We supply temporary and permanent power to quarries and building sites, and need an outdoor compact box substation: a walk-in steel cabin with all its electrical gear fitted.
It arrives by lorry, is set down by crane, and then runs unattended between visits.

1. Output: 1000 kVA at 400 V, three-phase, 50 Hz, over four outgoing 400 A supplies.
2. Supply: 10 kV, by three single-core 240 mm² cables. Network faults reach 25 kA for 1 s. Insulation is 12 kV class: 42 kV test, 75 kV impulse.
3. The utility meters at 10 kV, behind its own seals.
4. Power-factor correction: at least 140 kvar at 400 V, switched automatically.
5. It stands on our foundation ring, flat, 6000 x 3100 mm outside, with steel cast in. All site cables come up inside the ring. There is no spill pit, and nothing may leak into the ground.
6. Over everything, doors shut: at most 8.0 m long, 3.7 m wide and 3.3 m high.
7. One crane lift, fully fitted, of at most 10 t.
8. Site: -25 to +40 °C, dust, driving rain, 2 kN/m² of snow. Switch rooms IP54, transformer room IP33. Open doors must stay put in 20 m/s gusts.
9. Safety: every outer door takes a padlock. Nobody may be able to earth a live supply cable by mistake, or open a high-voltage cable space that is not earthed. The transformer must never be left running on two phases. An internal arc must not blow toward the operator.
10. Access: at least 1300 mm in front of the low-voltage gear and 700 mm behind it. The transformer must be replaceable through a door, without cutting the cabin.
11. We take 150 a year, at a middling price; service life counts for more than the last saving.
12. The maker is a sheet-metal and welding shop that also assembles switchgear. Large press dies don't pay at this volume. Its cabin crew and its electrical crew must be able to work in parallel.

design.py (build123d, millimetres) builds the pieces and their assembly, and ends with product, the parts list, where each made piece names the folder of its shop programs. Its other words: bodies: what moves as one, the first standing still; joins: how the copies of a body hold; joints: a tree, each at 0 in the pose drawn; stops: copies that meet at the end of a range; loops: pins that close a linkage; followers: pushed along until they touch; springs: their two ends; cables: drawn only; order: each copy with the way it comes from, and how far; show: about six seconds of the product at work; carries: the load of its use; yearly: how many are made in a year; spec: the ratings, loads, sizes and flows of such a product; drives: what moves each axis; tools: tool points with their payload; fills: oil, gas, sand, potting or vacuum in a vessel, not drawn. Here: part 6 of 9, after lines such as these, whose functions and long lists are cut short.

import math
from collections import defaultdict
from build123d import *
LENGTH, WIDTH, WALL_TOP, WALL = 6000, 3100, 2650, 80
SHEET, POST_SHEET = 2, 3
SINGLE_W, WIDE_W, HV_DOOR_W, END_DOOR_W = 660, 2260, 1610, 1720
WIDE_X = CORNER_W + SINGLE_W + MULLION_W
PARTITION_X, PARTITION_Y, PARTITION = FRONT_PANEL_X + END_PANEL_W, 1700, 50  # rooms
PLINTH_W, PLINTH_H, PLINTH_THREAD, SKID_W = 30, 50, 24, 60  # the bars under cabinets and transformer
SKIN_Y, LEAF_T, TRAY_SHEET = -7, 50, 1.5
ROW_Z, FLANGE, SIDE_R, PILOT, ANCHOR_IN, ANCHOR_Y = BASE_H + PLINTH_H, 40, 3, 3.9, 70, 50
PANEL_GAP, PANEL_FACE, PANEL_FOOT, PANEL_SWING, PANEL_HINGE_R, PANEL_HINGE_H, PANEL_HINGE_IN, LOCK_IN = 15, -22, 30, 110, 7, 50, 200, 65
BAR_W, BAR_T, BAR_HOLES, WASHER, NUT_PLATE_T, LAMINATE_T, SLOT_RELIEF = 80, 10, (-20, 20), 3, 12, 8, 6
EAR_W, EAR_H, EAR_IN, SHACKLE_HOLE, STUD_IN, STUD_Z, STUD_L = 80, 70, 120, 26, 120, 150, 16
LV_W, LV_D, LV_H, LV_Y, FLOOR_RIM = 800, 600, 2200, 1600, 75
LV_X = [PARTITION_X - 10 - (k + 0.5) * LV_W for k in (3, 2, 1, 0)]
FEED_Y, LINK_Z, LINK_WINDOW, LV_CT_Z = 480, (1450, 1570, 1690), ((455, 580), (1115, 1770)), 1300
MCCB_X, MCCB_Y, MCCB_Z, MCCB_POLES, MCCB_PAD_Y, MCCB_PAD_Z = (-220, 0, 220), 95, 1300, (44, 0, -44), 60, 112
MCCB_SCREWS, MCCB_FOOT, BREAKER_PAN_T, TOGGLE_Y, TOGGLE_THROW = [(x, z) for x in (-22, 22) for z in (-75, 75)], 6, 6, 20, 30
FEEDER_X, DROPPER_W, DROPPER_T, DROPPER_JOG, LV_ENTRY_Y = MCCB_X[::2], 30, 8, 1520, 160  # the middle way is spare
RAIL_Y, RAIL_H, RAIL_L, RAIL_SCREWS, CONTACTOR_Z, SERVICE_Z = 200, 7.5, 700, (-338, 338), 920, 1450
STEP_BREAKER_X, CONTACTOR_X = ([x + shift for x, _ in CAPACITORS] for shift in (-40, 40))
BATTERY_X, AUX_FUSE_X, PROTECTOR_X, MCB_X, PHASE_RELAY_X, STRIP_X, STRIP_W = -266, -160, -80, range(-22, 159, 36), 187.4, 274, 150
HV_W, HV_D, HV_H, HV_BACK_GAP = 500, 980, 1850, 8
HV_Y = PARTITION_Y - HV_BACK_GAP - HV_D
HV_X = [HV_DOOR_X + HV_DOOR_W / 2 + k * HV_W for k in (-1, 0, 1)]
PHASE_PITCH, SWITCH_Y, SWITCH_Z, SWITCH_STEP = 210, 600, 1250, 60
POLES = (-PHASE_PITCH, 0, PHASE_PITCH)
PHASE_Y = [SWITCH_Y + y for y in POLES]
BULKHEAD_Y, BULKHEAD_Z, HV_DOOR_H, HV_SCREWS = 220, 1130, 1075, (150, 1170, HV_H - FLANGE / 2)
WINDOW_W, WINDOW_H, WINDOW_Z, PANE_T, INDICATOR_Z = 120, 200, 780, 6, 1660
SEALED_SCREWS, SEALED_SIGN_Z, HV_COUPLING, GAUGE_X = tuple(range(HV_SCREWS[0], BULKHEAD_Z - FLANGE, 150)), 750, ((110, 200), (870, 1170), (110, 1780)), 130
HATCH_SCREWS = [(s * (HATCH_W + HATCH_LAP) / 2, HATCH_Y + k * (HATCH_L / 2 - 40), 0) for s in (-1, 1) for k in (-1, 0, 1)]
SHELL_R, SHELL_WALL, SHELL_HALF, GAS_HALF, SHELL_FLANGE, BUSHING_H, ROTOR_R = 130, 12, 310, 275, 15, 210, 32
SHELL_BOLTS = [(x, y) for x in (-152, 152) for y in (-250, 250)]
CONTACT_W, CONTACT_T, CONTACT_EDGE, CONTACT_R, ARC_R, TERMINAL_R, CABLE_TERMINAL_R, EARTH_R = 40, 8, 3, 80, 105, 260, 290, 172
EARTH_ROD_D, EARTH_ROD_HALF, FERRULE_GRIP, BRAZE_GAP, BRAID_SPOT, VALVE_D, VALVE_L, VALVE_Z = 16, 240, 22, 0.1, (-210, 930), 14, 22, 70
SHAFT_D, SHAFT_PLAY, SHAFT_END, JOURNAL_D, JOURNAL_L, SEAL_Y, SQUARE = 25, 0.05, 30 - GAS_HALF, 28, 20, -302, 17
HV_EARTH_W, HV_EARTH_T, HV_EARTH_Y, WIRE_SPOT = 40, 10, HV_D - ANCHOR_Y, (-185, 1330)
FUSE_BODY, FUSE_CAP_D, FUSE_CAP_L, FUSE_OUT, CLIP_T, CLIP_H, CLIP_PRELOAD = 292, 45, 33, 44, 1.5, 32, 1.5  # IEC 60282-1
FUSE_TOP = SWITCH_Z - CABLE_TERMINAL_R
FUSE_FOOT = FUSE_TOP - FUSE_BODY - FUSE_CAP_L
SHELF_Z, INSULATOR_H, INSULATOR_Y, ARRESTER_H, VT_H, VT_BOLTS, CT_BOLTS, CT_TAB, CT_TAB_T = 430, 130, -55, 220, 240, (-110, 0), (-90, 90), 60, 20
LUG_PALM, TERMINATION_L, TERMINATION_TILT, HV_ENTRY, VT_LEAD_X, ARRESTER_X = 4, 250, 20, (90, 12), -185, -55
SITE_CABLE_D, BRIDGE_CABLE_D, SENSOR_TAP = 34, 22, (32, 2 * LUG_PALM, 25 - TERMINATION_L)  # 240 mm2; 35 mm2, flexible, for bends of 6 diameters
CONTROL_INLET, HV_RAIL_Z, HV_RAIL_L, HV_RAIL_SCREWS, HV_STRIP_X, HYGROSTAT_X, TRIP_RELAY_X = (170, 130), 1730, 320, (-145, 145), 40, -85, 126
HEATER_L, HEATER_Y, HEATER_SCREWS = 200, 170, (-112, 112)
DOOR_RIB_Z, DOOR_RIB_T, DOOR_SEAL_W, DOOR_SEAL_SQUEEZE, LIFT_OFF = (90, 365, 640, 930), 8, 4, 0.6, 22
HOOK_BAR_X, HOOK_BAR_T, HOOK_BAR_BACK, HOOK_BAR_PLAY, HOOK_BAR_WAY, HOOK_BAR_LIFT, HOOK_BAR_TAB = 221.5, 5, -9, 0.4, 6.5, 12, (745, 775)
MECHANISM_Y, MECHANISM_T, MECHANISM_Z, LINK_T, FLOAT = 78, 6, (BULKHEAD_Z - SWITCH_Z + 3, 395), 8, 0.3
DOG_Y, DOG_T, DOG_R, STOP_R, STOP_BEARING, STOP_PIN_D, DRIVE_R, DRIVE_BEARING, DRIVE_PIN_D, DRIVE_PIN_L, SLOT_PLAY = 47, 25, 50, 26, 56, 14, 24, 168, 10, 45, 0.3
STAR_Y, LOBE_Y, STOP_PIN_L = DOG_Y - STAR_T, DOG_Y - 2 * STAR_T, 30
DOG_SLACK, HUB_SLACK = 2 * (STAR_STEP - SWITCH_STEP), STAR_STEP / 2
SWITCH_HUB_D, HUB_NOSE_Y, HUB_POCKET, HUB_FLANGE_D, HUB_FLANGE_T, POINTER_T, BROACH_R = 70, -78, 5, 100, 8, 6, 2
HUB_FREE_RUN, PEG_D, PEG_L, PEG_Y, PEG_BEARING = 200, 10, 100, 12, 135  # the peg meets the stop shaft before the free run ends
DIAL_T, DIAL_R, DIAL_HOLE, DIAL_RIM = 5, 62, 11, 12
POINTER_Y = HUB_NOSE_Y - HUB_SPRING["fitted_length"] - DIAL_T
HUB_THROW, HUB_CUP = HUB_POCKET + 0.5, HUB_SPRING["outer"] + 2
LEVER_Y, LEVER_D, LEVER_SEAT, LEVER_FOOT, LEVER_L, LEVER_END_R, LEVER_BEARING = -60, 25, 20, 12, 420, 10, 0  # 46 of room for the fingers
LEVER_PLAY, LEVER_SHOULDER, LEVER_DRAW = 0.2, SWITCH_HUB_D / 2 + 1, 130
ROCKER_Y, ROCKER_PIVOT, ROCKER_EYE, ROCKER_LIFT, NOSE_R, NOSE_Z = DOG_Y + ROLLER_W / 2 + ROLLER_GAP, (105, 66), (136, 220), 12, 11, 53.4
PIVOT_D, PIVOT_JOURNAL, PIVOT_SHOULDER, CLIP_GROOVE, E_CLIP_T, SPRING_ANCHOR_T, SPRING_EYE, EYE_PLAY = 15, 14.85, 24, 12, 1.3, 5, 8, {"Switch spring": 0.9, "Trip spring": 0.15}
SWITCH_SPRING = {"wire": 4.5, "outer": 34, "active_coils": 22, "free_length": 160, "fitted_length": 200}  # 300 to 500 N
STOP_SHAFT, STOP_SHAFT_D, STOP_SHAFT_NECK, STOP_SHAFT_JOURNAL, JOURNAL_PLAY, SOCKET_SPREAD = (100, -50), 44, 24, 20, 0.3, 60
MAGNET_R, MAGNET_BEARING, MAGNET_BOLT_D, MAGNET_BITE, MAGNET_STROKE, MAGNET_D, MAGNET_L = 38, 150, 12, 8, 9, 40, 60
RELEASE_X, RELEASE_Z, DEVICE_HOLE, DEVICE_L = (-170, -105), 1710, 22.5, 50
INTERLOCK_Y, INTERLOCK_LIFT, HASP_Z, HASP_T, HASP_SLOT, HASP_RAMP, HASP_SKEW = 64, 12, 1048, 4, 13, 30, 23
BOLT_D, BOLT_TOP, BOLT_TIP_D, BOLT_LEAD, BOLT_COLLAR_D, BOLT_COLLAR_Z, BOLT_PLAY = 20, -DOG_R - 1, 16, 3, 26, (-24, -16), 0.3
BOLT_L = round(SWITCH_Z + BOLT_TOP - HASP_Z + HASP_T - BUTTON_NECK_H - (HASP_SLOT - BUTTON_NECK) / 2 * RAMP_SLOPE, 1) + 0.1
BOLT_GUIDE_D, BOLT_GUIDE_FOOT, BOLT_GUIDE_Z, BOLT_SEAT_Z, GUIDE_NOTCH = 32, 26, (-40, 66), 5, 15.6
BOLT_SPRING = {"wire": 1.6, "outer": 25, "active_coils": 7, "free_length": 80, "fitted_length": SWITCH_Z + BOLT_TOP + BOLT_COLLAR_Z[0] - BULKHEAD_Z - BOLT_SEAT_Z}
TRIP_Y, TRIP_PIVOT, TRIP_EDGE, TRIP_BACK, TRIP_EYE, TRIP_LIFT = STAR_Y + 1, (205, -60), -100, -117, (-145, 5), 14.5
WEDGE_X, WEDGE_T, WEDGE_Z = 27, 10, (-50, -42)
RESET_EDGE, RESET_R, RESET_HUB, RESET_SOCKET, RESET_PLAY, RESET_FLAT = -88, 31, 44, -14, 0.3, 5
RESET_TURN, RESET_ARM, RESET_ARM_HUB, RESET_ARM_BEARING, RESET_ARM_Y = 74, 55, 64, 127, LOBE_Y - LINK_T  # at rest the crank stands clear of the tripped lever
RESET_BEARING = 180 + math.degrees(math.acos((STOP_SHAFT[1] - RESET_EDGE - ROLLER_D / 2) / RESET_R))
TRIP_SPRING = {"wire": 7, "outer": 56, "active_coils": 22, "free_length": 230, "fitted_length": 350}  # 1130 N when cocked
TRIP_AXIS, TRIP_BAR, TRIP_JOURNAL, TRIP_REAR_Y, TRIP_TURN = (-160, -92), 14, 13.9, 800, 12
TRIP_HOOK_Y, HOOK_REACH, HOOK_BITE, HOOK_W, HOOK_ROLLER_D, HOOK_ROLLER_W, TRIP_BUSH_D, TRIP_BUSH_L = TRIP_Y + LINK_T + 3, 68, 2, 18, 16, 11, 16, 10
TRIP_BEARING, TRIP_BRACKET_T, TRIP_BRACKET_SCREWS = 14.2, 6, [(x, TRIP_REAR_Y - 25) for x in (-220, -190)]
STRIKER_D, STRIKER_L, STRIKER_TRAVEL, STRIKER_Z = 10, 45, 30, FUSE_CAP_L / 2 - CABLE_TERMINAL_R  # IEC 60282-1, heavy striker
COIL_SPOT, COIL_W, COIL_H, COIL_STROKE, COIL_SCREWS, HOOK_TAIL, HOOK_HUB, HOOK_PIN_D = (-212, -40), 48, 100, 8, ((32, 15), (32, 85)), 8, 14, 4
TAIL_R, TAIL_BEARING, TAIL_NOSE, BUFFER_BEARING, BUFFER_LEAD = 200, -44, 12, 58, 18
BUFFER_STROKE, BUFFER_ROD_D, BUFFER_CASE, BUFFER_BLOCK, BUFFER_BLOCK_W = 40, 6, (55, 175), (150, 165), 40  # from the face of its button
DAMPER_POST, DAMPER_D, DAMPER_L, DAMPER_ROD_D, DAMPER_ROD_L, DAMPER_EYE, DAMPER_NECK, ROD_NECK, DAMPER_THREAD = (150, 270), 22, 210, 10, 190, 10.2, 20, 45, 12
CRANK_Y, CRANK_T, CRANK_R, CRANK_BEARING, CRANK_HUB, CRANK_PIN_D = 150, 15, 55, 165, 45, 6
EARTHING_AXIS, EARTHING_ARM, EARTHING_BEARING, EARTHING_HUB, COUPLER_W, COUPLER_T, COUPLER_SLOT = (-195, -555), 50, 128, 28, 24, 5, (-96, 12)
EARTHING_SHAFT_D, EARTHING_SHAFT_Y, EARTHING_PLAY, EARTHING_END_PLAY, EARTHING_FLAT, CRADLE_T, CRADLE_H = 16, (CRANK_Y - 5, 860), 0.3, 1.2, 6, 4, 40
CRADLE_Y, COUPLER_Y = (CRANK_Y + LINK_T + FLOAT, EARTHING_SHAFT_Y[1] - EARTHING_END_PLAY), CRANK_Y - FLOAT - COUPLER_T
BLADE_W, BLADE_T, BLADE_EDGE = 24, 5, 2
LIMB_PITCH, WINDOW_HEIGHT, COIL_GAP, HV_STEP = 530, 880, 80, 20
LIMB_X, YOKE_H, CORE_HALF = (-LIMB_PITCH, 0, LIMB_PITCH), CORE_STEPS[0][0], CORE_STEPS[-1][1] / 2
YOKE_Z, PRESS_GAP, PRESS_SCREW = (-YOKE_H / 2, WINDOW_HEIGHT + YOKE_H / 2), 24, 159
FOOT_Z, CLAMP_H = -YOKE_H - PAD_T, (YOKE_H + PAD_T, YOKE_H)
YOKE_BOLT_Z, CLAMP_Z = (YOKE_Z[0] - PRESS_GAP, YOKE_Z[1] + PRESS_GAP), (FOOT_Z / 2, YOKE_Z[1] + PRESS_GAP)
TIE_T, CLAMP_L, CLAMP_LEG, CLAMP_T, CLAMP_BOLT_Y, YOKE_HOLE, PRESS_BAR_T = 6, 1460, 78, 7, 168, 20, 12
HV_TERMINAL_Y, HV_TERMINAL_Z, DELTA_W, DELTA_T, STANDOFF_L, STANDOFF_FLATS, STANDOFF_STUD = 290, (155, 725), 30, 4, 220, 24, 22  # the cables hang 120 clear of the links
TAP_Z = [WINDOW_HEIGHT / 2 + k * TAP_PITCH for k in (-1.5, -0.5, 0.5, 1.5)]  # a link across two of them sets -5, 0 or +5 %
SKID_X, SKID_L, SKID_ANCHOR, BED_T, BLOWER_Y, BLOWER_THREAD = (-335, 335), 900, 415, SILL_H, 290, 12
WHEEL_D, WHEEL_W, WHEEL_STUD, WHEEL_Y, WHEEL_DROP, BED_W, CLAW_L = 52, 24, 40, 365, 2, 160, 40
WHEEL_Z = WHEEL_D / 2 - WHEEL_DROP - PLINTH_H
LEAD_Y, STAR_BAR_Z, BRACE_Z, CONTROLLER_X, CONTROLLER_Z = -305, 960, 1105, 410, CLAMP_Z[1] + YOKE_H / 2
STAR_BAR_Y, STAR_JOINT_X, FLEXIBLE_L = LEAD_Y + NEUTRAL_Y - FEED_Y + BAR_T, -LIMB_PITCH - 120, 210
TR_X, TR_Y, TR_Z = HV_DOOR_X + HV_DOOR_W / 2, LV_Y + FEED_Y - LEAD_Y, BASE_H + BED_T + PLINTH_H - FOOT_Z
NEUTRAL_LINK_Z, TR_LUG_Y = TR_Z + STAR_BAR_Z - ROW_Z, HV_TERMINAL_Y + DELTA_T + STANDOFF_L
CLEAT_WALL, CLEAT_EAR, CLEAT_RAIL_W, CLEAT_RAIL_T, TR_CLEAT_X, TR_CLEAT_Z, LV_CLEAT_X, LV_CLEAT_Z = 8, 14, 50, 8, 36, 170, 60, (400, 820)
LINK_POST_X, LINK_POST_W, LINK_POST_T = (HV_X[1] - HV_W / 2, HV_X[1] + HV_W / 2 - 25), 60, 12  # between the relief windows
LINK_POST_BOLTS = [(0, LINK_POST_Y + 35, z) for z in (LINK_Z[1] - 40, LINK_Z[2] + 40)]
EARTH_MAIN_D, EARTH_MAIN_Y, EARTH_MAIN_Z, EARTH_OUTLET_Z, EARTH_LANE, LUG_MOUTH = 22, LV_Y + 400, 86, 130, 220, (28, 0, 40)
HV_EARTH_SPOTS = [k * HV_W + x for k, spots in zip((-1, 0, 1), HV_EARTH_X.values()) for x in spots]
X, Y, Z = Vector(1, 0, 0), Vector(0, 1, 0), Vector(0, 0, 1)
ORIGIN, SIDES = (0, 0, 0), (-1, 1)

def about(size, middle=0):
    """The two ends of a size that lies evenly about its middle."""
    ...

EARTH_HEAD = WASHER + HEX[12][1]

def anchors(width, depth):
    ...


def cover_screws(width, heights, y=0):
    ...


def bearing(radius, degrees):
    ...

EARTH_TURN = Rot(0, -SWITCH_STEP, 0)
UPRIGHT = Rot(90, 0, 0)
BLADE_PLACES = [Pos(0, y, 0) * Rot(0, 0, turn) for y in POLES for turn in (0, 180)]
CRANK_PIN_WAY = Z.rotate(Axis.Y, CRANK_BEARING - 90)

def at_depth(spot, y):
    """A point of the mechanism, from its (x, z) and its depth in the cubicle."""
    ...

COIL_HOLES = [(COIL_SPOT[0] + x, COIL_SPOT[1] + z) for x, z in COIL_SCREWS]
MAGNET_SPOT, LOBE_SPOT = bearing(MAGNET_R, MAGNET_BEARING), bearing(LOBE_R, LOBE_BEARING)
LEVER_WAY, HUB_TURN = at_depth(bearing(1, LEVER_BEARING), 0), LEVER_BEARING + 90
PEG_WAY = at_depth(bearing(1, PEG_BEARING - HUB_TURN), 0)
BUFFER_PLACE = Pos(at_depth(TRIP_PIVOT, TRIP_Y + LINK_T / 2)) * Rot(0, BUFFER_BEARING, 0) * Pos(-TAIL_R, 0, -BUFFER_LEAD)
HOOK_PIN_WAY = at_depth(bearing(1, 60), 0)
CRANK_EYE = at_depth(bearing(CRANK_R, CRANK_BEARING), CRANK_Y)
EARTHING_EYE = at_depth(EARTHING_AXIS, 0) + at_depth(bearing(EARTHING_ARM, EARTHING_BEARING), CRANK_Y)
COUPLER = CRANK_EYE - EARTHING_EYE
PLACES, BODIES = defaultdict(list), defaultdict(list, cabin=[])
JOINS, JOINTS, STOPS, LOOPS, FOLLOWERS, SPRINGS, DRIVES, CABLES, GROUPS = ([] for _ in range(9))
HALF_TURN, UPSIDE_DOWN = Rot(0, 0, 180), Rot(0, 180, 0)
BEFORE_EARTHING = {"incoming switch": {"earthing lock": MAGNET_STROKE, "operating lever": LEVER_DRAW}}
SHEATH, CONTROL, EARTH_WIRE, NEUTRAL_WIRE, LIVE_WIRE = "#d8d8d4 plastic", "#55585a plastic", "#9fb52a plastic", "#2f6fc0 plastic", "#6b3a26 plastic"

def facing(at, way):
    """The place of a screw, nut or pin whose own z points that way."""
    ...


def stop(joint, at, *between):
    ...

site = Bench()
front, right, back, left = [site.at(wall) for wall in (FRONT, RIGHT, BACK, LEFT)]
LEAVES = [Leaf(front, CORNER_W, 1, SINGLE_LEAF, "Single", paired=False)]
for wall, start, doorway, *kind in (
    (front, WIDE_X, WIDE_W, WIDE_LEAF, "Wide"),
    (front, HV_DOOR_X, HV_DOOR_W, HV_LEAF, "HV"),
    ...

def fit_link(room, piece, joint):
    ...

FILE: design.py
def fit_transformer():
    unit, star = site.aside(Pos(TR_X, TR_Y, TR_Z)), []
    top, web, over_limb = Pos(0, 0, WINDOW_HEIGHT), CORE_HALF + TIE_T + CLAMP_T, Z * (WINDOW_HEIGHT + YOKE_H)

    def clamp(piece, level):
        z = YOKE_BOLT_Z[level]
        for s in SIDES:
            side = unit.aside()
            channel = side.put(piece, Pos(0, s * (CORE_HALF + TIE_T), CLAMP_Z[level]) * Rot(0, 0, 90 - 90 * s))
            if level:
                side.put("Pressure bar", top * Pos(0, s * PRESS_SCREW, PRESS_GAP), -Z * 30, weld=channel)
                side.put_all("Pressure screw", [top * Pos(x + a * PRESS_SCREW, s * PRESS_SCREW, 0) for x in LIMB_X for a in SIDES], -Z * 55)
            if z < 0 < s:
                side.put_all("Cable bracket", [Pos(x + TR_CLEAT_X, 0, 0) for x in LIMB_X], Z * 30, weld=channel)
            if z > 0 > s:
                side.fasten("Lead brace", [(x, -web, BRACE_Z) for x in LIMB_X], -Y)
                side.fasten("Lug bolt", [(x, CLAMP_T - web, BRACE_Z) for x in LIMB_X], Y)
            unit.fit(f"{piece.lower()} {s + 2}", side, Z * 700 if z > 0 else Y * s * 100)
        unit.fasten("Yoke bolt", [(x, web, z) for x in LIMB_X], Y, 290)
        unit.fasten("Yoke nut", [(x, -web, z) for x in LIMB_X], -Y, 25)

    def blocks(x):
        return [Pos(x, 0, 0) * Rot(0, 0, turn) for turn in (45, 135, 225, 315)]

    yoke = unit.put("Core yoke", Pos(0, 0, YOKE_Z[0]) * UPSIDE_DOWN)
    limbs = unit.put_all("Outer limb", [turn * Pos(LIMB_X[0], 0, 0) for turn in (Pos(), HALF_TURN)], Z * 300, glue=yoke)  # the core is coated with resin
    limbs += [unit.put("Centre limb", Pos(), Z * 300, glue=yoke)]
    for s in SIDES:
        unit.put_all("Tie plate", [Pos(x, s * (CORE_HALF + TIE_T / 2), 0) for x in LIMB_X], Y * s * 30)
    clamp("Lower yoke clamp", 0)
    for k, x in enumerate(SKID_X, 1):
        truck = unit.aside(Pos(x, 0, FOOT_Z))
        truck.put("Core pad", Pos(), Z * 30, glue=truck.put("Skid"))
        for s in SIDES:
            truck.fasten("Skid wheel", [(s * SKID_W / 2, s * WHEEL_Y, WHEEL_Z)], X * s, WHEEL_STUD + 5)
        unit.fit(f"skid {k}", truck, -Z * 30)
    unit.fasten("Earthing bolt", [(x, s * CLAMP_BOLT_Y, FOOT_Z + CLAMP_T) for x in SKID_X for s in SIDES], Z)
    for phase, x in enumerate(LIMB_X, 1):
        seats = unit.put_all("Coil block", blocks(x), Z * 50)
        high = unit.aside(Pos(x, 0, 0))
        winding = high.put("HV winding")
        terminals = high.fasten("Coil terminal", [(0, HV_TERMINAL_Y, z) for z in (*HV_TERMINAL_Z, *TAP_Z)], Y, solder=winding)
        casting = high.put("HV coil casting", Pos(), Z * WINDOW_HEIGHT, overmould=[winding, *terminals], glue=seats)
        high.put("Tap link", Pos(0, HV_TERMINAL_Y, WINDOW_HEIGHT / 2), Y * 20)
        high.fasten("Lug bolt", [(0, HV_TERMINAL_Y + DELTA_T, z) for z in TAP_Z[1:3]], Y)
        unit.fit(f"HV coil {phase}", high, over_limb)
        unit.put("Barrier tube", Pos(x, 0, COIL_GAP), over_limb, glue=seats)
        low = unit.aside(Pos(x, 0, 0))
        foil = low.put("LV winding", glue=seats)
        low.put(f"L{phase} lead", Pos(), -Y * 30, weld=foil)
        star.append(low.put("Star lead", Pos(), Z * WINDOW_HEIGHT, weld=foil))
        unit.fit(f"LV coil {phase}", low, over_limb)
        unit.put_all("Coil block", [top * place * Rot(180, 0, 0) for place in blocks(x)], Z * 120, glue=[foil, casting])
    unit.put("Core yoke", Pos(0, 0, YOKE_Z[1]), Z * 300, glue=limbs)
    clamp("Upper yoke clamp", 1)
    unit.fasten("Lug bolt", [(x, LEAD_Y, BRACE_Z) for x in LIMB_X], -Y)
    unit.put("Star bar", Pos(0, STAR_BAR_Y, STAR_BAR_Z), -X * CLAMP_L, solder=star)
    foot, head = HV_TERMINAL_Z
    for size, start, end in (("Short", 0, 1), ("Short", 1, 2), ("Long", 2, 0)):
        slant = math.degrees(math.atan2(head - foot, LIMB_X[end] - LIMB_X[start]))
        sleeved = unit.aside(Pos(LIMB_X[start], HV_TERMINAL_Y, head) * Rot(0, slant, 0))
        sleeved.step([sleeved.note(size + " delta sleeve", press=sleeved.put(size + " delta link"))], in_place="threaded")
        unit.fit(f"delta link {start + 1}", sleeved, Y * 150)
    unit.fasten("Lug bolt", [(x, HV_TERMINAL_Y + DELTA_T, foot) for x in LIMB_X], Y)
    unit.fasten("Terminal standoff", [(x, HV_TERMINAL_Y + DELTA_T, head) for x in LIMB_X], Y)
    for s in SIDES:
        unit.put("Coil blower", Rot(0, 0, 90 - 90 * s) * Pos(0, BLOWER_Y, FOOT_Z), Z * 3, Y * s * 300)
    unit.fasten("Mounting screw", [(x, s * BLOWER_Y, FOOT_Z + 3) for x in SKID_X for s in SIDES], Z)
    unit.put("Temperature controller", Pos(CONTROLLER_X, CLAMP_BOLT_Y, CONTROLLER_Z), Z * 30)
    unit.fasten("Mounting screw", [(x, CLAMP_BOLT_Y, CONTROLLER_Z + 3) for x in about(220, CONTROLLER_X)], Z)
    site.put("Link bushing plate", Pos(PARTITION_X + SHEET, LV_Y, ROW_Z), X * 400, Y * 1200, glue="Link partition-1")  # bedded in fire-stop sealant
    for x in LINK_POST_X:
        post = site.at(Pos(x, LV_Y, ROW_Z))
        post.put("Link support", Pos(), Y * 1500)
        post.fasten("Earthing bolt", [(-LAMINATE_T, y, z) for _, y, z in LINK_POST_BOLTS], -X, 30, Y * 1500)
    site.fit("transformer", unit, Z * (WHEEL_DROP + 0.1), Y * 1400)  # rolled in on its wheels

    room, out = site.at(Pos(TR_X, TR_Y, TR_Z)), Y * 1400
    room.fasten("Skid bolt", [(x, SKID_ANCHOR, FOOT_Z) for x in SKID_X], Z, 70, out)
    room.put_all("Cable termination", [Pos(x, TR_LUG_Y, head) for x in LIMB_X], out)
    room.fasten("Lug bolt", [(x, TR_LUG_Y + LUG_PALM, head) for x in LIMB_X], Y, 600)
    for x in LIMB_X:
        grip = room.at(Pos(x, TR_LUG_Y + 2 * LUG_PALM, TR_CLEAT_Z) * Rot(180, 0, 0))
        grip.put("Cable cleat", Pos(), -Y * 600)
        grip.fasten("Terminal bolt", [(TR_CLEAT_X, BRIDGE_CABLE_D / 2 + CLEAT_WALL - CLEAT_EAR, 0)], -Y, 600)
    room.fasten("Earth terminal", [(SKID_X[1], SKID_L / 2, FOOT_Z - PLINTH_H / 2)], Y, 600)
    joint = (STAR_JOINT_X, STAR_BAR_Y - BAR_T, STAR_BAR_Z)
    fit_link(room, "Neutral link", joint)  # these joints are made through the relief windows, before the HV row goes in
    room.bolt_laps([joint], (Z * 100, -X * 130, Z * 700, X * 130, out), (-X * 130, Z * 800, X * 130, out))
    for phase, (x, z) in enumerate(zip(LIMB_X, LINK_Z), 1):
        fit_link(room, f"L{phase} link", (x, LEAD_Y + BAR_T, ROW_Z + z - TR_Z))
        room.bolt_laps([(x, LEAD_Y, ROW_Z + z - TR_Z)], (Z * 300, out), (Z * 300, out))


def fit_carcass(box, floor, width, depth, sides, inner, door_h):
    """Spot-welds the floor and the inner pieces between two sides, and the hinge posts on the left one."""
    first = box.put(sides[0], Pos(-width / 2, 0, 0))
    parts = [box.put(piece, place, X * 60, weld=first) for piece, place in [(floor, Pos()), *inner]]
    second = box.put(sides[1], Pos(width / 2, depth, 0) * HALF_TURN, X * 60, weld=parts)
    return (first, second), parts, box.put_all("Cabinet hinge post", hinge_places(width, door_h), -Y * 30, weld=first) if door_h else []


def hinge_places(width, height):
    heights = DOOR_RIB_Z if height == HV_DOOR_H else (PANEL_FOOT + PANEL_HINGE_IN, PANEL_FOOT + height - PANEL_HINGE_IN)
    return [Pos(PANEL_GAP - PANEL_HINGE_R - width / 2, PANEL_FACE, z) for z in heights]


def lifted_off(door):
    """Cabinet doors that are taken off their hinges and set outside for one step."""
    return {copy: [0, -WIDTH, 0] for body, held in BODIES.items() if door in body for copy in held}


def fit_door_hooks(door, pan):
    """The ribs are welded in over the hook bar, which is masked for coating."""
    name = door.body + " hooks"
    slide = door.aside(Pos(HOOK_BAR_X, 0, 0), name)
    bar = slide.put("Hook bar")
    slide.put("Hook shoe", Pos(-HOOK_BAR_T / 2, PANEL_FACE + TRAY_SHEET + HOOK_BAR_PLAY, DOOR_RIB_Z[1]), -X * 20, weld=bar)
    door.fit(name, slide, Y * 80)
    ribs = door.put_all("Door rib", [Pos(0, 0, z) for z in DOOR_RIB_Z], -Z * 20, Y * 60, weld=pan)
    door.joint(name, "slide", (HOOK_BAR_X, HOOK_BAR_BACK, HOOK_BAR_TAB[0]), Z, range=[0, HOOK_BAR_LIFT], holds_by="hand")
    stop(name, 0, bar, ribs[0])
    stop(name, HOOK_BAR_LIFT, bar, pan)


def fit_cabinet_door(box, name, piece, width, height, posts, way_in, instruments=(), switch=None):
    """A door that is interlocked with a switch opens only when that is earthed."""
    door, lock = box.aside(body=name), name + " lock"
    at = Vector(width / 2 - LOCK_IN, PANEL_FACE, PANEL_FOOT + height / 2)
    pan = door.put(piece, Pos(0, 0, at.Z))
    door.put_all("Cabinet hinge barrel", hinge_places(width, height), -X * 20, weld=pan)
    stud, (x, y) = Vector(STUD_IN - width / 2, PANEL_FACE + TRAY_SHEET, STUD_Z), anchors(width, 0)[0]
    door.fasten("Door earth stud", [stud], Y, weld=pan)
    box.cable(5, EARTH_WIRE, ((x, y, SHEET + EARTH_HEAD), Z), ((x, y, STUD_Z + 120), -Y), (stud + Y * STUD_L, -Y, name))
    if switch:
        door.put("Door hasp", Pos(0, INTERLOCK_Y, HASP_Z), Y * 30, weld=pan)
        fit_door_hooks(door, pan)
        door.put("Cable door window", Pos(0, PANEL_FACE + TRAY_SHEET, WINDOW_Z), Y * 30, glue=pan)
        door.put("Cable door seal", Pos(0, 0, at.Z), Y * 150, glue=pan)
    for instrument, x, z in instruments:
        door.put(instrument, Pos(x, PANEL_FACE, z), -Y * 80, snap=pan)
    door.step([door.note("Cabinet lock body", Pos(at), snap=pan), door.note("Cabinet lock knob", Pos(at), lock)], -Y * 40)
    box.fit(name, door, Z * LIFT_OFF, -Y * 150)
    box.put("Cabinet lock tongue", Pos(at.X, SHEET, at.Z), Y * 10, -X * 20, *way_in, body=lock)
    door.joint(lock, "hinge", at, Y, range=[0, 90])
    box.joint(name, "hinge", hinge_places(width, height)[0].position, -Z, range=[0, PANEL_SWING], after={lock: 90} | ({**BEFORE_EARTHING.get(switch, {}), switch: 2 * SWITCH_STEP, name + " hooks": HOOK_BAR_LIFT} if switch else {}))
    stop(name, PANEL_SWING, pan, posts[0])


PULL_SPRINGS = {  # from a lever's eye along z, and the fitted length
    "Switch spring": (Plane(at_depth(ROCKER_EYE, ROCKER_Y + LINK_T / 2), x_dir=Y, z_dir=-X), SWITCH_SPRING["fitted_length"]),
    "Trip spring": (Plane(at_depth(TRIP_EYE, TRIP_Y + LINK_T / 2), x_dir=Y, z_dir=Z), TRIP_SPRING["fitted_length"]),
}


def fit_mechanism_frame(box, walls, chamber, fused):
    """The bolt's guide, and the plate with its posts and pins, are welded in before the cubicle is coated."""
    guide = box.put("Interlock guide", Pos(0, INTERLOCK_Y, BULKHEAD_Z), Z * 50, -Y * 200, weld=chamber)
    box.put("Hasp stirrup", Pos(0, INTERLOCK_Y - BOLT_GUIDE_FOOT / 2, 0), -Z * 50, -Y * 200, weld=chamber)
    box.put("Catch strip", Pos(0, SHEET, 0), -X * 60, -Y * 200, weld=walls[1])
    axis = box.at(Pos(0, 0, SWITCH_Z))
    plate = axis.put("Mechanism plate", Pos(), Z * (HV_H - BULKHEAD_Z), weld=[*walls, guide])
    for post, pivot, spring in [("Rocker post", ROCKER_PIVOT, "Switch spring"), ("Trip lever post", TRIP_PIVOT, "Trip spring")][: 1 + fused]:
        eye, length = PULL_SPRINGS[spring]
        axis.put(post, facing(at_depth(pivot, MECHANISM_Y), -Y), -Y * 10, -X * 20, -Y * 200, weld=plate)
        axis.put(spring + " anchor", eye.offset(length + 2 * EYE_PLAY[spring]).location, -Y * 200, weld=plate)
    axis.put("Stop pin", facing(at_depth(bearing(STOP_R, STOP_BEARING), MECHANISM_Y + MECHANISM_T + 4 - STOP_PIN_L), Y), -Y * 200, weld=plate)
    if fused:
        axis.put("Earthing cradle", Pos(at_depth(EARTHING_AXIS, 0)), X * 60, -Y * HV_D, weld=walls[0])
        axis.put("Buffer block", BUFFER_PLACE, -Y * 10, -X * 30, -Y * 200, weld=plate)
        axis.put("Reset damper post", facing(at_depth(DAMPER_POST, MECHANISM_Y), -Y), -Y * 200, weld=plate)


def fit_switch(box, name):
    """The gas switch is built aside, and slides in from the rear."""
    switch = box.aside(Pos(0, SWITCH_Y, SWITCH_Z))
    poles = [Pos(0, y, 0) for y in POLES]
    lower = switch.put("Lower switch shell")
    switch.step([switch.note("Cable contact", place * UPRIGHT) for place in poles], Z * 300)
    JOINS.extend([lower, copy, "overmould"] for copy in switch.steps[-1]["put"])
    rotor = switch.aside(body=name)
    resin = rotor.put("Switch rotor")
    inserts = [*rotor.put_all("Moving contact", BLADE_PLACES, Z * 150), rotor.put("Switch shaft", Pos(), -Y * 40)]
    JOINS.extend([resin, copy, "overmould"] for copy in inserts)
    for s in SIDES:
        rotor.fasten("Switch bush", [Y * s * GAS_HALF], Y * s, 250, body="cabin")
    rotor.fasten("Shaft seal", [Y * SEAL_Y], -Y, 220, body="cabin")
    switch.fit(name + " rotor", rotor, Z * 200)
    cap = switch.aside()
    upper = cap.put("Upper switch shell", glue=lower)
    comb = cap.aside(EARTH_TURN)
    teeth = comb.put_all("Earth contact", poles)
    comb.put("Earthing rod", facing((0, -EARTH_ROD_HALF, EARTH_R), Y), Y * 500, solder=teeth)
    cap.fit(name + " earth comb", comb, EARTH_TURN.z_axis.direction * 120)
    JOINS.extend([upper, copy, "overmould"] for copy in teeth + cap.put_all("Bus contact", poles, Z * 200))
    cap.fasten("Gas valve", [(0, -SHELL_HALF, VALVE_Z)], -Y, 40, glue=upper)
    switch.fit(name + " upper half", cap, Z * 150)
    switch.at(EARTH_TURN).fasten("Braid ferrule", [(0, EARTH_ROD_HALF, EARTH_R)], Y, crimp=last("Earthing rod"))
    box.fit(name, switch, Y * HV_D)
    box.fasten("Flange bolt", [(x, SWITCH_Y + y, SWITCH_Z - SHELL_FLANGE - SHEET) for x, y in SHELL_BOLTS], -Z, 50)
    box.fasten("Small nut", [(x, SWITCH_Y + y, SWITCH_Z + SHELL_FLANGE) for x, y in SHELL_BOLTS], Z, 20)


def last(piece):
    """The copy of a piece that was put on last."""
    return f"{piece}-{len(PLACES[piece])}"


def fit_lever(axis, lever, y, pivot, travel, *moves):
    """A lever that was built aside goes on its post, behind a clip."""
    axis.fit(lever.body, lever, *moves, -Y * 200)
    axis.put("Pivot clip", facing(at_depth(pivot, y - FLOAT), -Y), -X * 20, -Y * 200)
    axis.joint(lever.body, "hinge", at_depth(pivot, y), Y, range=travel)


def hook_spring(axis, lever, spring):
    eye, length = PULL_SPRINGS[spring]
    start = eye.offset(EYE_PLAY[spring])
    coil = axis.put(spring, start.location, -Y * 200)
    SPRINGS.append({"copy": coil, "from": [lever, axis.point(start.origin)], "to": ["cabin", axis.point(start.offset(length).origin)]})


def fit_mechanism(box, name, fused):
    axis, out = box.at(Pos(0, 0, SWITCH_Z)), -Y * 200
    cam, rocker, hub = (f"{name} {part}" for part in ("cam", "rocker", "hub"))
    disc = axis.put("Dog disc", Pos(0, DOG_Y, 0), out, body=name)
    arm = axis.aside(body=rocker)
    arm.put("Cam rocker", Pos(at_depth(ROCKER_PIVOT, ROCKER_Y)))
    follower = arm.put("Cam roller", facing((0, ROCKER_Y, NOSE_Z), -Y), -Y * 20)
    fit_lever(axis, arm, ROCKER_Y, ROCKER_PIVOT, [0, ROCKER_LIFT])
    pinned = axis.aside(body=cam)
    star = pinned.put("Star cam", Pos(0, LOBE_Y, 0))
    pin = pinned.put("Drive pin", facing(at_depth(bearing(DRIVE_R, DRIVE_BEARING), LOBE_Y - 2 * HUB_POCKET + 1), Y), Y * 40, press=star)
    if fused:
        pinned.put("Cam roller", facing(at_depth(LOBE_SPOT, STAR_Y), Y), Y * 30)
    axis.fit(cam, pinned, out)
    hook_spring(axis, rocker, "Switch spring")
    if fused:
        fit_trip(box)
    else:
        fit_earthing_lock(axis)
    grip = axis.aside(Rot(0, HUB_TURN, 0), hub)
    socket = grip.put("Operating hub")
    grip.fasten("Hub peg", [Y * PEG_Y + PEG_WAY * LEVER_FOOT], PEG_WAY, press=socket)
    axis.fit(hub, grip, out)
    released = {"after": BEFORE_EARTHING[name]} if name in BEFORE_EARTHING else {}
    axis.joint(name, "hinge", Y * SWITCH_Y, Y, range=[0, 2 * SWITCH_STEP], holds_by=[follower, disc], **released)
    axis.joint(cam, "hinge", Y * STAR_Y, Y, on=name, range=[0, DOG_SLACK], holds_by=[follower, star])
    axis.joint(hub, "turn-slide", Y * LEVER_Y, Y, on=cam, range={"turn": [0, HUB_SLACK], "slide": [-HUB_THROW, 0]}, holds_by="hand")
    FOLLOWERS.append({"joint": rocker, "between": [follower, star, disc], "toward": -1})
    if fused:
        FOLLOWERS.append({"joint": hub + ".slide", "between": [socket, last("Trip wedge")], "toward": 1})
    for joint, travel, *pair in ((name, 2 * SWITCH_STEP, disc, last("Stop pin")), (cam, DOG_SLACK, pin, disc), (hub + ".turn", HUB_SLACK, socket, pin)):
        stop(joint, 0, *pair)
        stop(joint, travel, *pair)
    stop(hub + ".slide", 0, socket, star)


def fit_earthing_lock(axis):
    name, seat = "earthing lock", at_depth(MAGNET_SPOT, MECHANISM_Y + MECHANISM_T)
    pair = axis.step([axis.note("Blocking magnet", facing(seat, Y)), axis.note("Blocking bolt", facing(seat, Y), name)], Y * 30, X * 60, Z * (HV_H - BULKHEAD_Z))
    axis.joint(name, "slide", seat, Y, range=[0, MAGNET_STROKE])
    DRIVES.append({"joint": name, "by": pair, "rated": 15, "peak": 25, "speed": 200, "brake": False})
    axis.put("Stop shaft", Pos(at_depth(STOP_SHAFT, 0)), -Y * 200, weld=last("Mechanism plate"))


def fit_lock_release(box, cover):
    for piece, x in zip(("Supply socket", "Release button"), RELEASE_X):
        box.put(piece, Pos(x, -TRAY_SHEET, RELEASE_Z), -Y * 80, snap=cover)


def fit_pointer(box, name, fused):
    axis, seat = box.at(Pos(0, 0, SWITCH_Z)), Y * (POINTER_Y + DIAL_T)
    spring = axis.put("Hub spring", facing(seat, Y), -Y * 40)
    SPRINGS.append({"copy": spring, "from": ["cabin", axis.point(seat)], "to": [name + " hub", axis.point(Y * HUB_NOSE_Y)]})
    dial = axis.put("Position dial", Pos(0, POINTER_Y, 0), -Y * 30)
    stop(name + " hub.slide", -HUB_THROW, BODIES[name + " hub"][0], dial)
    if fused:
        stop("trip reset", 0, last("Stop shaft"), dial)
    axis.put("Position pointer", Pos(0, POINTER_Y, 0), -Y * 30, body=name)
    axis.fasten("Shaft end screw", [Y * (POINTER_Y - POINTER_T)], -Y, body=name)


def fit_interlock(box, name):
    """Spring and bolt drop into their guide before the switch's shaft lies over it; the button is screwed in through the hasp."""
    bolt, axis, tip = name + " bolt", box.at(Pos(0, 0, SWITCH_Z)), Vector(0, INTERLOCK_Y, BOLT_TOP)
    under = tip + Z * BOLT_COLLAR_Z[0]
    seat = under - Z * BOLT_SPRING["fitted_length"]
    spring = axis.put("Interlock spring", Pos(seat), Z * 65, -Y * 200)
    axis.put("Interlock bolt", Pos(tip), Z * (BOLT_L + 5), -Y * 200, body=bolt)
    button = axis.put("Interlock button", Pos(tip - Z * BOLT_L), -Z * 40, Y * HV_D, body=bolt)
    FOLLOWERS.append({"joint": bolt, "between": [button, last("Door hasp")], "toward": 1})
    axis.joint(bolt, "slide", tip, Z, range=[0, INTERLOCK_LIFT])
    SPRINGS.append({"copy": spring, "from": ["cabin", axis.point(seat)], "to": [bolt, axis.point(under)]})


def fit_reset_damper(axis):
    """Between its post and the reset arm, on two shoulder screws."""
    name, rod, off = "reset damper", "reset damper rod", -Y * (FLOAT + COUPLER_T / 2)
    post, eye = at_depth(DAMPER_POST, RESET_ARM_Y), at_depth(STOP_SHAFT, 0) + at_depth(bearing(RESET_ARM, RESET_ARM_BEARING), RESET_ARM_Y)
    way = (eye - post).normalized()
    barrel_place, rod_place = (Plane(at + off, x_dir=Y.cross(along), z_dir=along).location for at, along in ((post, way), (eye, -way)))
    axis.step([axis.note("Reset damper barrel", barrel_place, name), axis.note("Reset damper rod", rod_place, rod)], -Y * 200)
    for at, body in ((post, "cabin"), (eye, "trip reset")):
        axis.put("Link pivot", facing(at, Y), -Y * 200, body=body)
    axis.joint(name, "hinge", post + off, Y)
    axis.joint(rod, "slide", post + off, way, on=name)
    LOOPS.append({"between": [rod, "trip reset"], "at": axis.point(eye + off), "axis": axis.way(Y)})


def fit_trip(box):
    """The trip shaft goes in from the rear with its arms hanging down; hook, coil and lever go on from the front."""
    axis, out = box.at(Pos(0, 0, SWITCH_Z)), -Y * 200
    axis.fasten("Trip bush", [at_depth(TRIP_AXIS, MECHANISM_Y + MECHANISM_T)], -Y, 200, press=last("Mechanism plate"))
    bar = axis.aside(Pos(at_depth(TRIP_AXIS, 0)), "trip bar")
    shaft = bar.put("Trip shaft")
    for y in PHASE_Y:
        bar.put("Trip arm", Pos(0, y - CONTACT_T / 2 - FUSE_OUT - LAMINATE_T / 2, 0), Y * 500, glue=shaft)
    axis.fit("trip bar", bar, Y * HV_D, turn={"at": bar.point(ORIGIN), "axis": bar.way(Y), "angle": 35})
    axis.put("Trip bracket", Pos(at_depth(TRIP_AXIS, TRIP_REAR_Y)), Y * 20, -Z * 20, Y * 40, -Z * 200, X * 40, Y * 300)
    box.fasten("Mounting screw", [(x, y, SWITCH_Z - SHELL_FLANGE) for x, y in TRIP_BRACKET_SCREWS], Z, HV_H - SWITCH_Z + 50)
    hook = axis.put("Trip hook", Pos(at_depth(TRIP_AXIS, TRIP_HOOK_Y)), -Y * 20, X * 20, out, body="trip bar")
    (catch,) = axis.fasten("Hook roller", [at_depth(TRIP_AXIS, TRIP_HOOK_Y) + Z * HOOK_REACH], -Y, 200, body="trip bar")
    axis.put("Hook pin", facing(at_depth(TRIP_AXIS, TRIP_HOOK_Y + LINK_T / 2) - HOOK_PIN_WAY * HOOK_HUB, HOOK_PIN_WAY), HOOK_PIN_WAY * 30, out, body="trip bar", press=[hook, shaft])
    coil = at_depth(COIL_SPOT, TRIP_HOOK_Y + LINK_T / 2)
    pair = axis.step([axis.note("Trip coil", Pos(coil)), axis.note("Trip plunger", Pos(coil), "trip plunger")], Z * 50, X * 30, out)
    axis.fasten("Mounting screw", [at_depth(spot, MECHANISM_Y - 3) for spot in COIL_HOLES], -Y, 100)
    slant = at_depth(bearing(1, BUFFER_BEARING), 0)
    _, button = axis.step([axis.note("Trip buffer", BUFFER_PLACE), axis.note("Trip buffer rod", BUFFER_PLACE, "trip buffer")], -slant * 30, -X * 15, out)
    axis.joint("trip buffer", "slide", BUFFER_PLACE.position, slant, range=[0, BUFFER_STROKE])
    arm, reset = axis.aside(body="trip lever"), axis.aside(Pos(at_depth(STOP_SHAFT, 0)) * Rot(0, RESET_TURN, 0), "trip reset")
    lever, driven = arm.put("Trip lever", Pos(at_depth(TRIP_PIVOT, TRIP_Y))), last("Cam roller")
    arm.put("Trip wedge", Pos(WEDGE_X, 0, 0), -Y * 20, weld=lever)
    fit_lever(axis, arm, TRIP_Y, TRIP_PIVOT, [-0.5, TRIP_LIFT], -Y * 14, -X * 19)
    post = reset.put("Stop shaft", Rot(0, RESET_SOCKET, 0))
    reset.put("Reset arm", Pos(0, RESET_ARM_Y, 0) * Rot(0, RESET_ARM_BEARING - RESET_TURN, 0), Y * 80, weld=post)
    reset.put("Reset crank", Pos(0, LOBE_Y, 0) * Rot(0, RESET_BEARING, 0), Y * 70, weld=post)
    cocking = reset.put("Cam roller", facing(at_depth(bearing(RESET_R, RESET_BEARING), STAR_Y), Y), Y * 60)
    axis.fit("trip reset", reset, out)
    axis.joint("trip reset", "hinge", at_depth(STOP_SHAFT, MECHANISM_Y), Y, range=[-RESET_TURN, 0], holds_by="hand")
    hook_spring(axis, "trip lever", "Trip spring")
    fit_reset_damper(axis)
    axis.joint("trip plunger", "slide", coil, -Z, range=[0, COIL_STROKE])
    axis.joint("trip bar", "hinge", at_depth(TRIP_AXIS, MECHANISM_Y), -Y, range=[0, TRIP_TURN])
    DRIVES.append({"joint": "trip plunger", "by": pair, "rated": 200, "peak": 300, "speed": 400, "brake": False})
    for between in ([hook, pair[1]], *([f"Trip arm-{k}", f"Fuse striker-{k}"] for k in (1, 2, 3))):
        FOLLOWERS.append({"joint": "trip bar", "between": between, "pushed": True})
    FOLLOWERS.append({"joint": "trip lever", "between": [lever, catch, driven, cocking, post], "toward": 1})
    FOLLOWERS.append({"joint": "trip buffer", "between": [button, lever], "toward": -1})


def fit_earthing_switch(box, switch):
    """Crank and link are let down through the bulkhead before the load switch's shaft is pushed through the crank."""
    name, link, axis, out = "fuse earthing switch", "earthing link", box.at(Pos(0, 0, SWITCH_Z)), -Y * HV_D
    welded = axis.aside(Pos(at_depth(EARTHING_AXIS, 0)), name)
    shaft = welded.put("Earthing shaft")
    welded.put("Earthing lever", Pos(0, CRANK_Y, 0) * Rot(0, EARTHING_BEARING, 0), -Y * 30, weld=shaft)
    axis.fit(name + " shaft", welded, out)
    rotor = axis.at(Pos(at_depth(EARTHING_AXIS, 0)), name)
    rotor.fasten("Braid screw", [Y * EARTHING_SHAFT_Y[1]], Y, 15, X * 40, -out)
    rotor.put_all("Earthing blade", [Pos(0, y, 0) for y in PHASE_Y], X * 80, out)
    rotor.fasten("Blade screw", [(0, y, -EARTHING_FLAT - BLADE_T) for y in PHASE_Y], -Z, 18, X * 80, out)
    drive, up = axis.aside(body=switch), COUPLER.normalized()
    drive.put("Earthing crank", Pos(0, CRANK_Y, 0) * Rot(0, CRANK_BEARING, 0))
    drive.put("Earthing link", Plane(EARTHING_EYE + Y * (COUPLER_Y - CRANK_Y), x_dir=Y.cross(up), z_dir=up).location, -Y * 30, body=link)
    drive.put("Link pivot", facing(CRANK_EYE, Y), -Y * 30)
    axis.fit(name + " drive", drive, COUPLER, Z * (HV_H - BULKHEAD_Z + EAR_H))
    axis.put("Link pivot", facing(EARTHING_EYE, Y), -Y * 200, body=name)
    rotor.joint(name, "hinge", Y * SWITCH_Y, -Y, on="cabin")
    axis.joint(link, "hinge", CRANK_EYE, Y, on=switch)
    LOOPS.append({"between": [link, name], "at": axis.point(EARTHING_EYE), "axis": axis.way(Y)})

def fit_hv_terminals(box):
    rail = box.put("Short DIN rail", Pos(0, BULKHEAD_Y, HV_RAIL_Z), -Y * 300)
    box.fasten("Sheet screw", [(x, BULKHEAD_Y - 1, HV_RAIL_Z) for x in HV_RAIL_SCREWS], -Y, 300)
    box.step([box.note(piece, Pos(x, BULKHEAD_Y - RAIL_H, HV_RAIL_Z), snap=rail) for piece, x in (("Terminal strip", HV_STRIP_X), ("Hygrostat", HYGROSTAT_X), ("Trip relay", TRIP_RELAY_X))], -Y * 300)


THROUGH_REAR = (-X * 110, Y * HV_D)


def termination_places(z):
    return [Pos(0, y + CONTACT_T / 2, z) * Rot(0, -TERMINATION_TILT, 0) for y in PHASE_Y]


def fit_fuses(box):
    face = [y - CONTACT_T / 2 for y in PHASE_Y]
    box.put_all("Fuse foot", [Pos(0, y, SHELF_Z + INSULATOR_H) * Rot(90, 0, 0) for y in PHASE_Y], Z * 20)
    box.fasten("Fixing bolt", [(0, y + INSULATOR_Y, SHELF_Z + INSULATOR_H + CONTACT_T) for y in PHASE_Y], Z, 30, *THROUGH_REAR)
    box.put_all("Cable termination", termination_places(FUSE_FOOT), Y * 15, Vector(-20, 0, 60), X * 100, Y * HV_D)
    for z, lug, inward in ((FUSE_FOOT, LUG_PALM, Z), (FUSE_TOP, 0, -Z)):
        box.put_all("Fuse clip", [Pos(0, y - FUSE_OUT, z) for y in face], *THROUGH_REAR)
        heads = [(0, y + CONTACT_T + lug, z) for y in face]  # with the nuts inside the clips, 120 of air stays between the poles
        box.bolt_up(heads, Y, CLIP_T + CONTACT_T + lug, inward * 40, *THROUGH_REAR, bolt="Lug bolt", length=30)
    for k, y in enumerate(face, 1):
        name, tip = f"fuse striker {k}", (0, y - FUSE_OUT, SWITCH_Z + STRIKER_Z)
        fuse = box.note("HV fuse", Pos(0, y - FUSE_OUT, (FUSE_FOOT + FUSE_TOP) / 2), snap=[f"Fuse clip-{k}", f"Fuse clip-{k + 3}"])
        pair = box.step([fuse, box.note("Fuse striker", Pos(tip), name)], -Y * 55, *THROUGH_REAR)
        box.joint(name, "slide", tip, Z, range=[0, STRIKER_TRAVEL], holds_by=pair)


def fit_hv_row():
    row, deck_z = site.aside(Pos(HV_X[1], HV_Y, ROW_Z)), SWITCH_Z - SHELL_FLANGE
    cubicles = (
        ("incoming", -HV_W, ("HV end side", "HV right side"), "Surge arrester"),
        ("metering", 0, ("HV left side", "HV right side"), "Voltage transformer"),
        ("feeder", HV_W, ("HV left side", "HV end side"), "HV insulator"),
    )
    for name, x, sides, standing in cubicles:
        box, metering, fused = row.aside(Pos(x, 0, 0)), name == "metering", name == "feeder"
        switch = None if metering else name + " switch"
        inner = [("Incoming shelf" if name == "incoming" else "HV shelf", Pos(0, 0, SHELF_Z)), ("Switch deck" if switch else "Metering deck", Pos(0, 0, deck_z)), (name.title() + " bulkhead", Pos())]
        walls, (floor, shelf, _, chamber), posts = fit_carcass(box, "HV floor" if switch else "Metering floor", HV_W, HV_D, sides, inner, HV_DOOR_H if switch else None)
        if switch:
            fit_mechanism_frame(box, walls, chamber, fused)
            box.fasten("Sheet grommet", [(*BRAID_SPOT, deck_z)], Z)
            box.put("Cubicle heater", Pos(0, HEATER_Y, SHEET), Z * 60, -Y * 300)
            box.fasten("Sheet screw", [(a, HEATER_Y, SHEET + 2) for a in HEATER_SCREWS], Z, 60, -Y * 300)
        if fused:
            box.fasten("Cubicle gland", [(HV_ENTRY[0], y + HV_ENTRY[1], SHEET) for y in PHASE_Y], Z, 60, Y * HV_D, snap=floor)
            fit_earthing_switch(box, switch)
        if switch:
            fit_cabinet_door(box, name + " cable door", "Cable door", HV_W, HV_DOOR_H, posts, [Y * HV_D], switch=switch)
            fit_interlock(box, switch)
            fit_switch(box, switch)
            fit_mechanism(box, switch, fused)
        else:
            box.put_all("HV current transformer", [Pos(0, y, deck_z) for y in PHASE_Y], Y * HV_D)
            box.fasten("Fixing bolt", [(a, y, deck_z - SHEET) for a in CT_BOLTS for y in PHASE_Y], -Z)
        box.fasten("Sheet grommet", [(WIRE_SPOT[0], BULKHEAD_Y, WIRE_SPOT[1])], -Y, 30, Z * 600)
        aside = ARRESTER_X * (name == "incoming")
        box.put_all(standing, [Pos(aside, y + INSULATOR_Y, SHELF_Z) for y in PHASE_Y], Y * HV_D)
        box.fasten("Fixing bolt" if fused else "Earthing bolt", [(a, y + INSULATOR_Y, SHELF_Z - SHEET) for a in (VT_BOLTS if metering else [aside]) for y in PHASE_Y], -Z)
        if name == "incoming":
            box.fasten("Cable gland", [(HV_ENTRY[0], y + HV_ENTRY[1], SHELF_Z) for y in PHASE_Y], Z, 60, Y * HV_D, snap=shelf)
            box.put_all("Site termination", termination_places(FUSE_TOP), X * 60)
            box.bolt_up([(0, y - CONTACT_T / 2, FUSE_TOP) for y in PHASE_Y], -Y, CONTACT_T + LUG_PALM, *THROUGH_REAR, bolt="Lug bolt", length=30)
        else:
            box.fasten("Sheet grommet", [(*CONTROL_INLET, BULKHEAD_Z)], Z, HV_H - BULKHEAD_Z + 30)
        if fused:
            pin = Vector(0, CRANK_Y + CRANK_T / 2, SWITCH_Z) - CRANK_PIN_WAY * CRANK_HUB / 2
            box.fasten("Crank pin", [pin], CRANK_PIN_WAY, 50, Z * (HV_H - BULKHEAD_Z), body=switch, press=[last("Earthing crank"), last("Switch shaft")])
            fit_fuses(box)
            fit_hv_terminals(box)
        row.fit(name + " cubicle", box, X * HV_W)
        if metering:
            row.put("HV earth bar", Pos(0, HV_EARTH_Y, SHEET), X * 2 * HV_W)
    row.fasten("Earth terminal", [(x, HV_EARTH_Y, SHEET + HV_EARTH_T) for x in HV_EARTH_SPOTS], Z, 50, Y * 200)
    for s in SIDES:
        row.fasten("Sheet grommet", [(s * 1.5 * HV_W, HV_D / 2, EARTH_OUTLET_Z)], X * s)
    for y, z in HV_COUPLING:  # the cubicles are screwed together before they are barred up
        row.fasten("Sheet screw", [(s * HV_W / 2 - SHEET, y, z) for s in SIDES], -X, 60, Z * 200 if z > SWITCH_Z else Y * HV_D)
    for s in SIDES:
        row.put_all("HV busbar", [Pos(s * (HV_W + CT_TAB) / 2, y + CONTACT_T / 2, SWITCH_Z + TERMINAL_R) for y in PHASE_Y], Z * 100, X * s * (HV_W - CT_TAB) / 2, Z * 400)
    row.bolt_up([(s * HV_W, y - CONTACT_T / 2, SWITCH_Z + TERMINAL_R) for s in SIDES for y in PHASE_Y], -Y, 2 * CONTACT_T)
    row.fasten("Lug bolt", [(s * CT_TAB, y + 1.5 * CONTACT_T, SWITCH_Z + TERMINAL_R) for s in SIDES for y in PHASE_Y], Y)
    for name, x, *_ in cubicles:
        box, metering = row.at(Pos(x, 0, 0)), name == "metering"
        box.put("Feeder top" if name == "feeder" else "HV top", Pos(0, 0, HV_H) * UPSIDE_DOWN, Z * 60)
        cover = box.put({"incoming": "Incoming front cover", "metering": "Metering cover", "feeder": "HV front cover"}[name], Pos(0, -TRAY_SHEET, 0), -Y * 120)
        box.fasten("Sheet screw", cover_screws(HV_W, HV_SCREWS[1:], -TRAY_SHEET), -Y)
        box.put("Energy meter" if metering else "Live indicator", Pos(0, -TRAY_SHEET, INDICATOR_Z), -Y * 80, snap=cover)
        box.put("HV rear cover", Pos(0, HV_D, 0), Y * 30)
        box.fasten("Sheet screw", cover_screws(HV_W, HV_SCREWS[::2], HV_D + TRAY_SHEET), Y)
        if not metering:
            box.put("Gas gauge", Pos(GAUGE_X, -TRAY_SHEET, INDICATOR_Z), -Y * 80, snap=cover)
            fit_pointer(box, name + " switch", name == "feeder")
        if name == "incoming":
            fit_lock_release(box, cover)
    row.fasten("Sheet grommet", [(HV_W + CONTROL_INLET[0], CONTROL_INLET[1], HV_H)], Z)
    site.put("Relief seal", Pos(HV_X[1], PARTITION_Y, ROW_Z), -Y * 1800, glue=["Long partition-1", "Feeder partition-1"])
    site.fit("HV row", row, -Y * 60, Z * 15, -Y * 1750)
    bolts = [site.note("Lug bolt" if y == HV_EARTH_Y else "Earthing bolt", Pos(middle + x, HV_Y + y, ROW_Z + SHEET + HV_EARTH_T * (y == HV_EARTH_Y))) for middle in HV_X for x, y in anchors(HV_W, HV_D) if x < 0 or y == HV_EARTH_Y or middle == HV_X[-1]]
    site.step(bolts, Z * 80, -Y * (HV_Y + HV_D), aside=lifted_off("cable door"))
    for middle in HV_X:
        top = site.at(Pos(middle, HV_Y, ROW_Z + HV_H))
        top.put("Busbar hatch", Pos(), Z * 100, -Y * 1800)
        top.fasten("Sheet screw", [(x, y, POST_SHEET) for x, y, _ in HATCH_SCREWS], Z, 100, -Y * 1800)
    box, axis = site.at(Pos(HV_X[1], HV_Y, ROW_Z)), site.at(Pos(HV_X[0], HV_Y + LEVER_Y, ROW_Z + SWITCH_Z))
    cover = box.put("Sealed cover", Pos(0, -TRAY_SHEET, 0), -Y * 1000)
    box.fasten("Sheet screw", cover_screws(HV_W, SEALED_SCREWS, -TRAY_SHEET), -Y, 1000)
    box.put("Warning sign", Pos(0, -TRAY_SHEET, SEALED_SIGN_Z), -Y * 1000, glue=cover)
    axis.put("Operating lever", facing(ORIGIN, LEVER_WAY), LEVER_WAY * 100, -Y * 1000, body="operating lever")  # one serves all the sockets of the row
    axis.joint("operating lever", "slide", ORIGIN, LEVER_WAY, on="incoming switch hub", range=[0, LEVER_DRAW], comes_out=True)


def fit_breaker(box, x):
    name, at = f"breaker {len(PLACES['Feeder breaker']) + 1}", Vector(x, 0, MCCB_Z)
    pivot = at + Y * TOGGLE_Y
    pair = box.step([box.note("Feeder breaker", Pos(at)), box.note("Breaker toggle", Pos(pivot) * Rot(-TOGGLE_THROW / 2, 0, 0), name)], -Y * 150)
    box.joint(name, "hinge", pivot, X, range=[0, TOGGLE_THROW], holds_by=pair)
    box.fasten("Mounting screw", [at + (a, MCCB_Y - MCCB_FOOT, b) for a, b in MCCB_SCREWS], -Y, 150)
    box.step([box.note(f"L{phase} dropper", Pos(x + pole, 0, 0)) for phase, pole in enumerate(MCCB_POLES, 1)], -Y * LV_D)
    box.fasten("Terminal bolt", [at + (pole, MCCB_PAD_Y - DROPPER_T, MCCB_PAD_Z) for pole in MCCB_POLES], -Y, 100)
    box.put("Terminal shield", Pos(at), -Y * 150, press=pair[0])


def fit_rail(box, z):
    box.put("DIN rail", Pos(0, RAIL_Y, z), -Y * 300)
    box.fasten("Sheet screw", [(x, RAIL_Y - 1, z) for x in RAIL_SCREWS], -Y, 300)


def fit_rail_devices():
    """Clipped on when the row is wired, from the operating aisle."""
    services = [("Trip battery", BATTERY_X), ("Auxiliary fuse switch", AUX_FUSE_X), ("Surge protector", PROTECTOR_X), *(("Service breaker", x) for x in MCB_X), ("Phase relay", PHASE_RELAY_X), ("Terminal strip", STRIP_X)]
    steps = [*(("Step breaker", x) for x in STEP_BREAKER_X), *(("Contactor", x) for x in CONTACTOR_X)]
    rails = ((LV_X[2], CONTACTOR_Z, steps, "capacitor door"), (LV_X[3], SERVICE_Z, services, "incomer door"))
    for k, (middle, z, spots, door) in enumerate(rails, 1):
        devices = [site.note(piece, Pos(middle + x, LV_Y + RAIL_Y - RAIL_H, ROW_Z + z), snap=f"DIN rail-{k}") for piece, x in spots]
        site.step(devices, -Y * 400, X * (WIDE_X + WIDE_W / 2 - middle), -Y * LV_Y, aside=lifted_off(door))
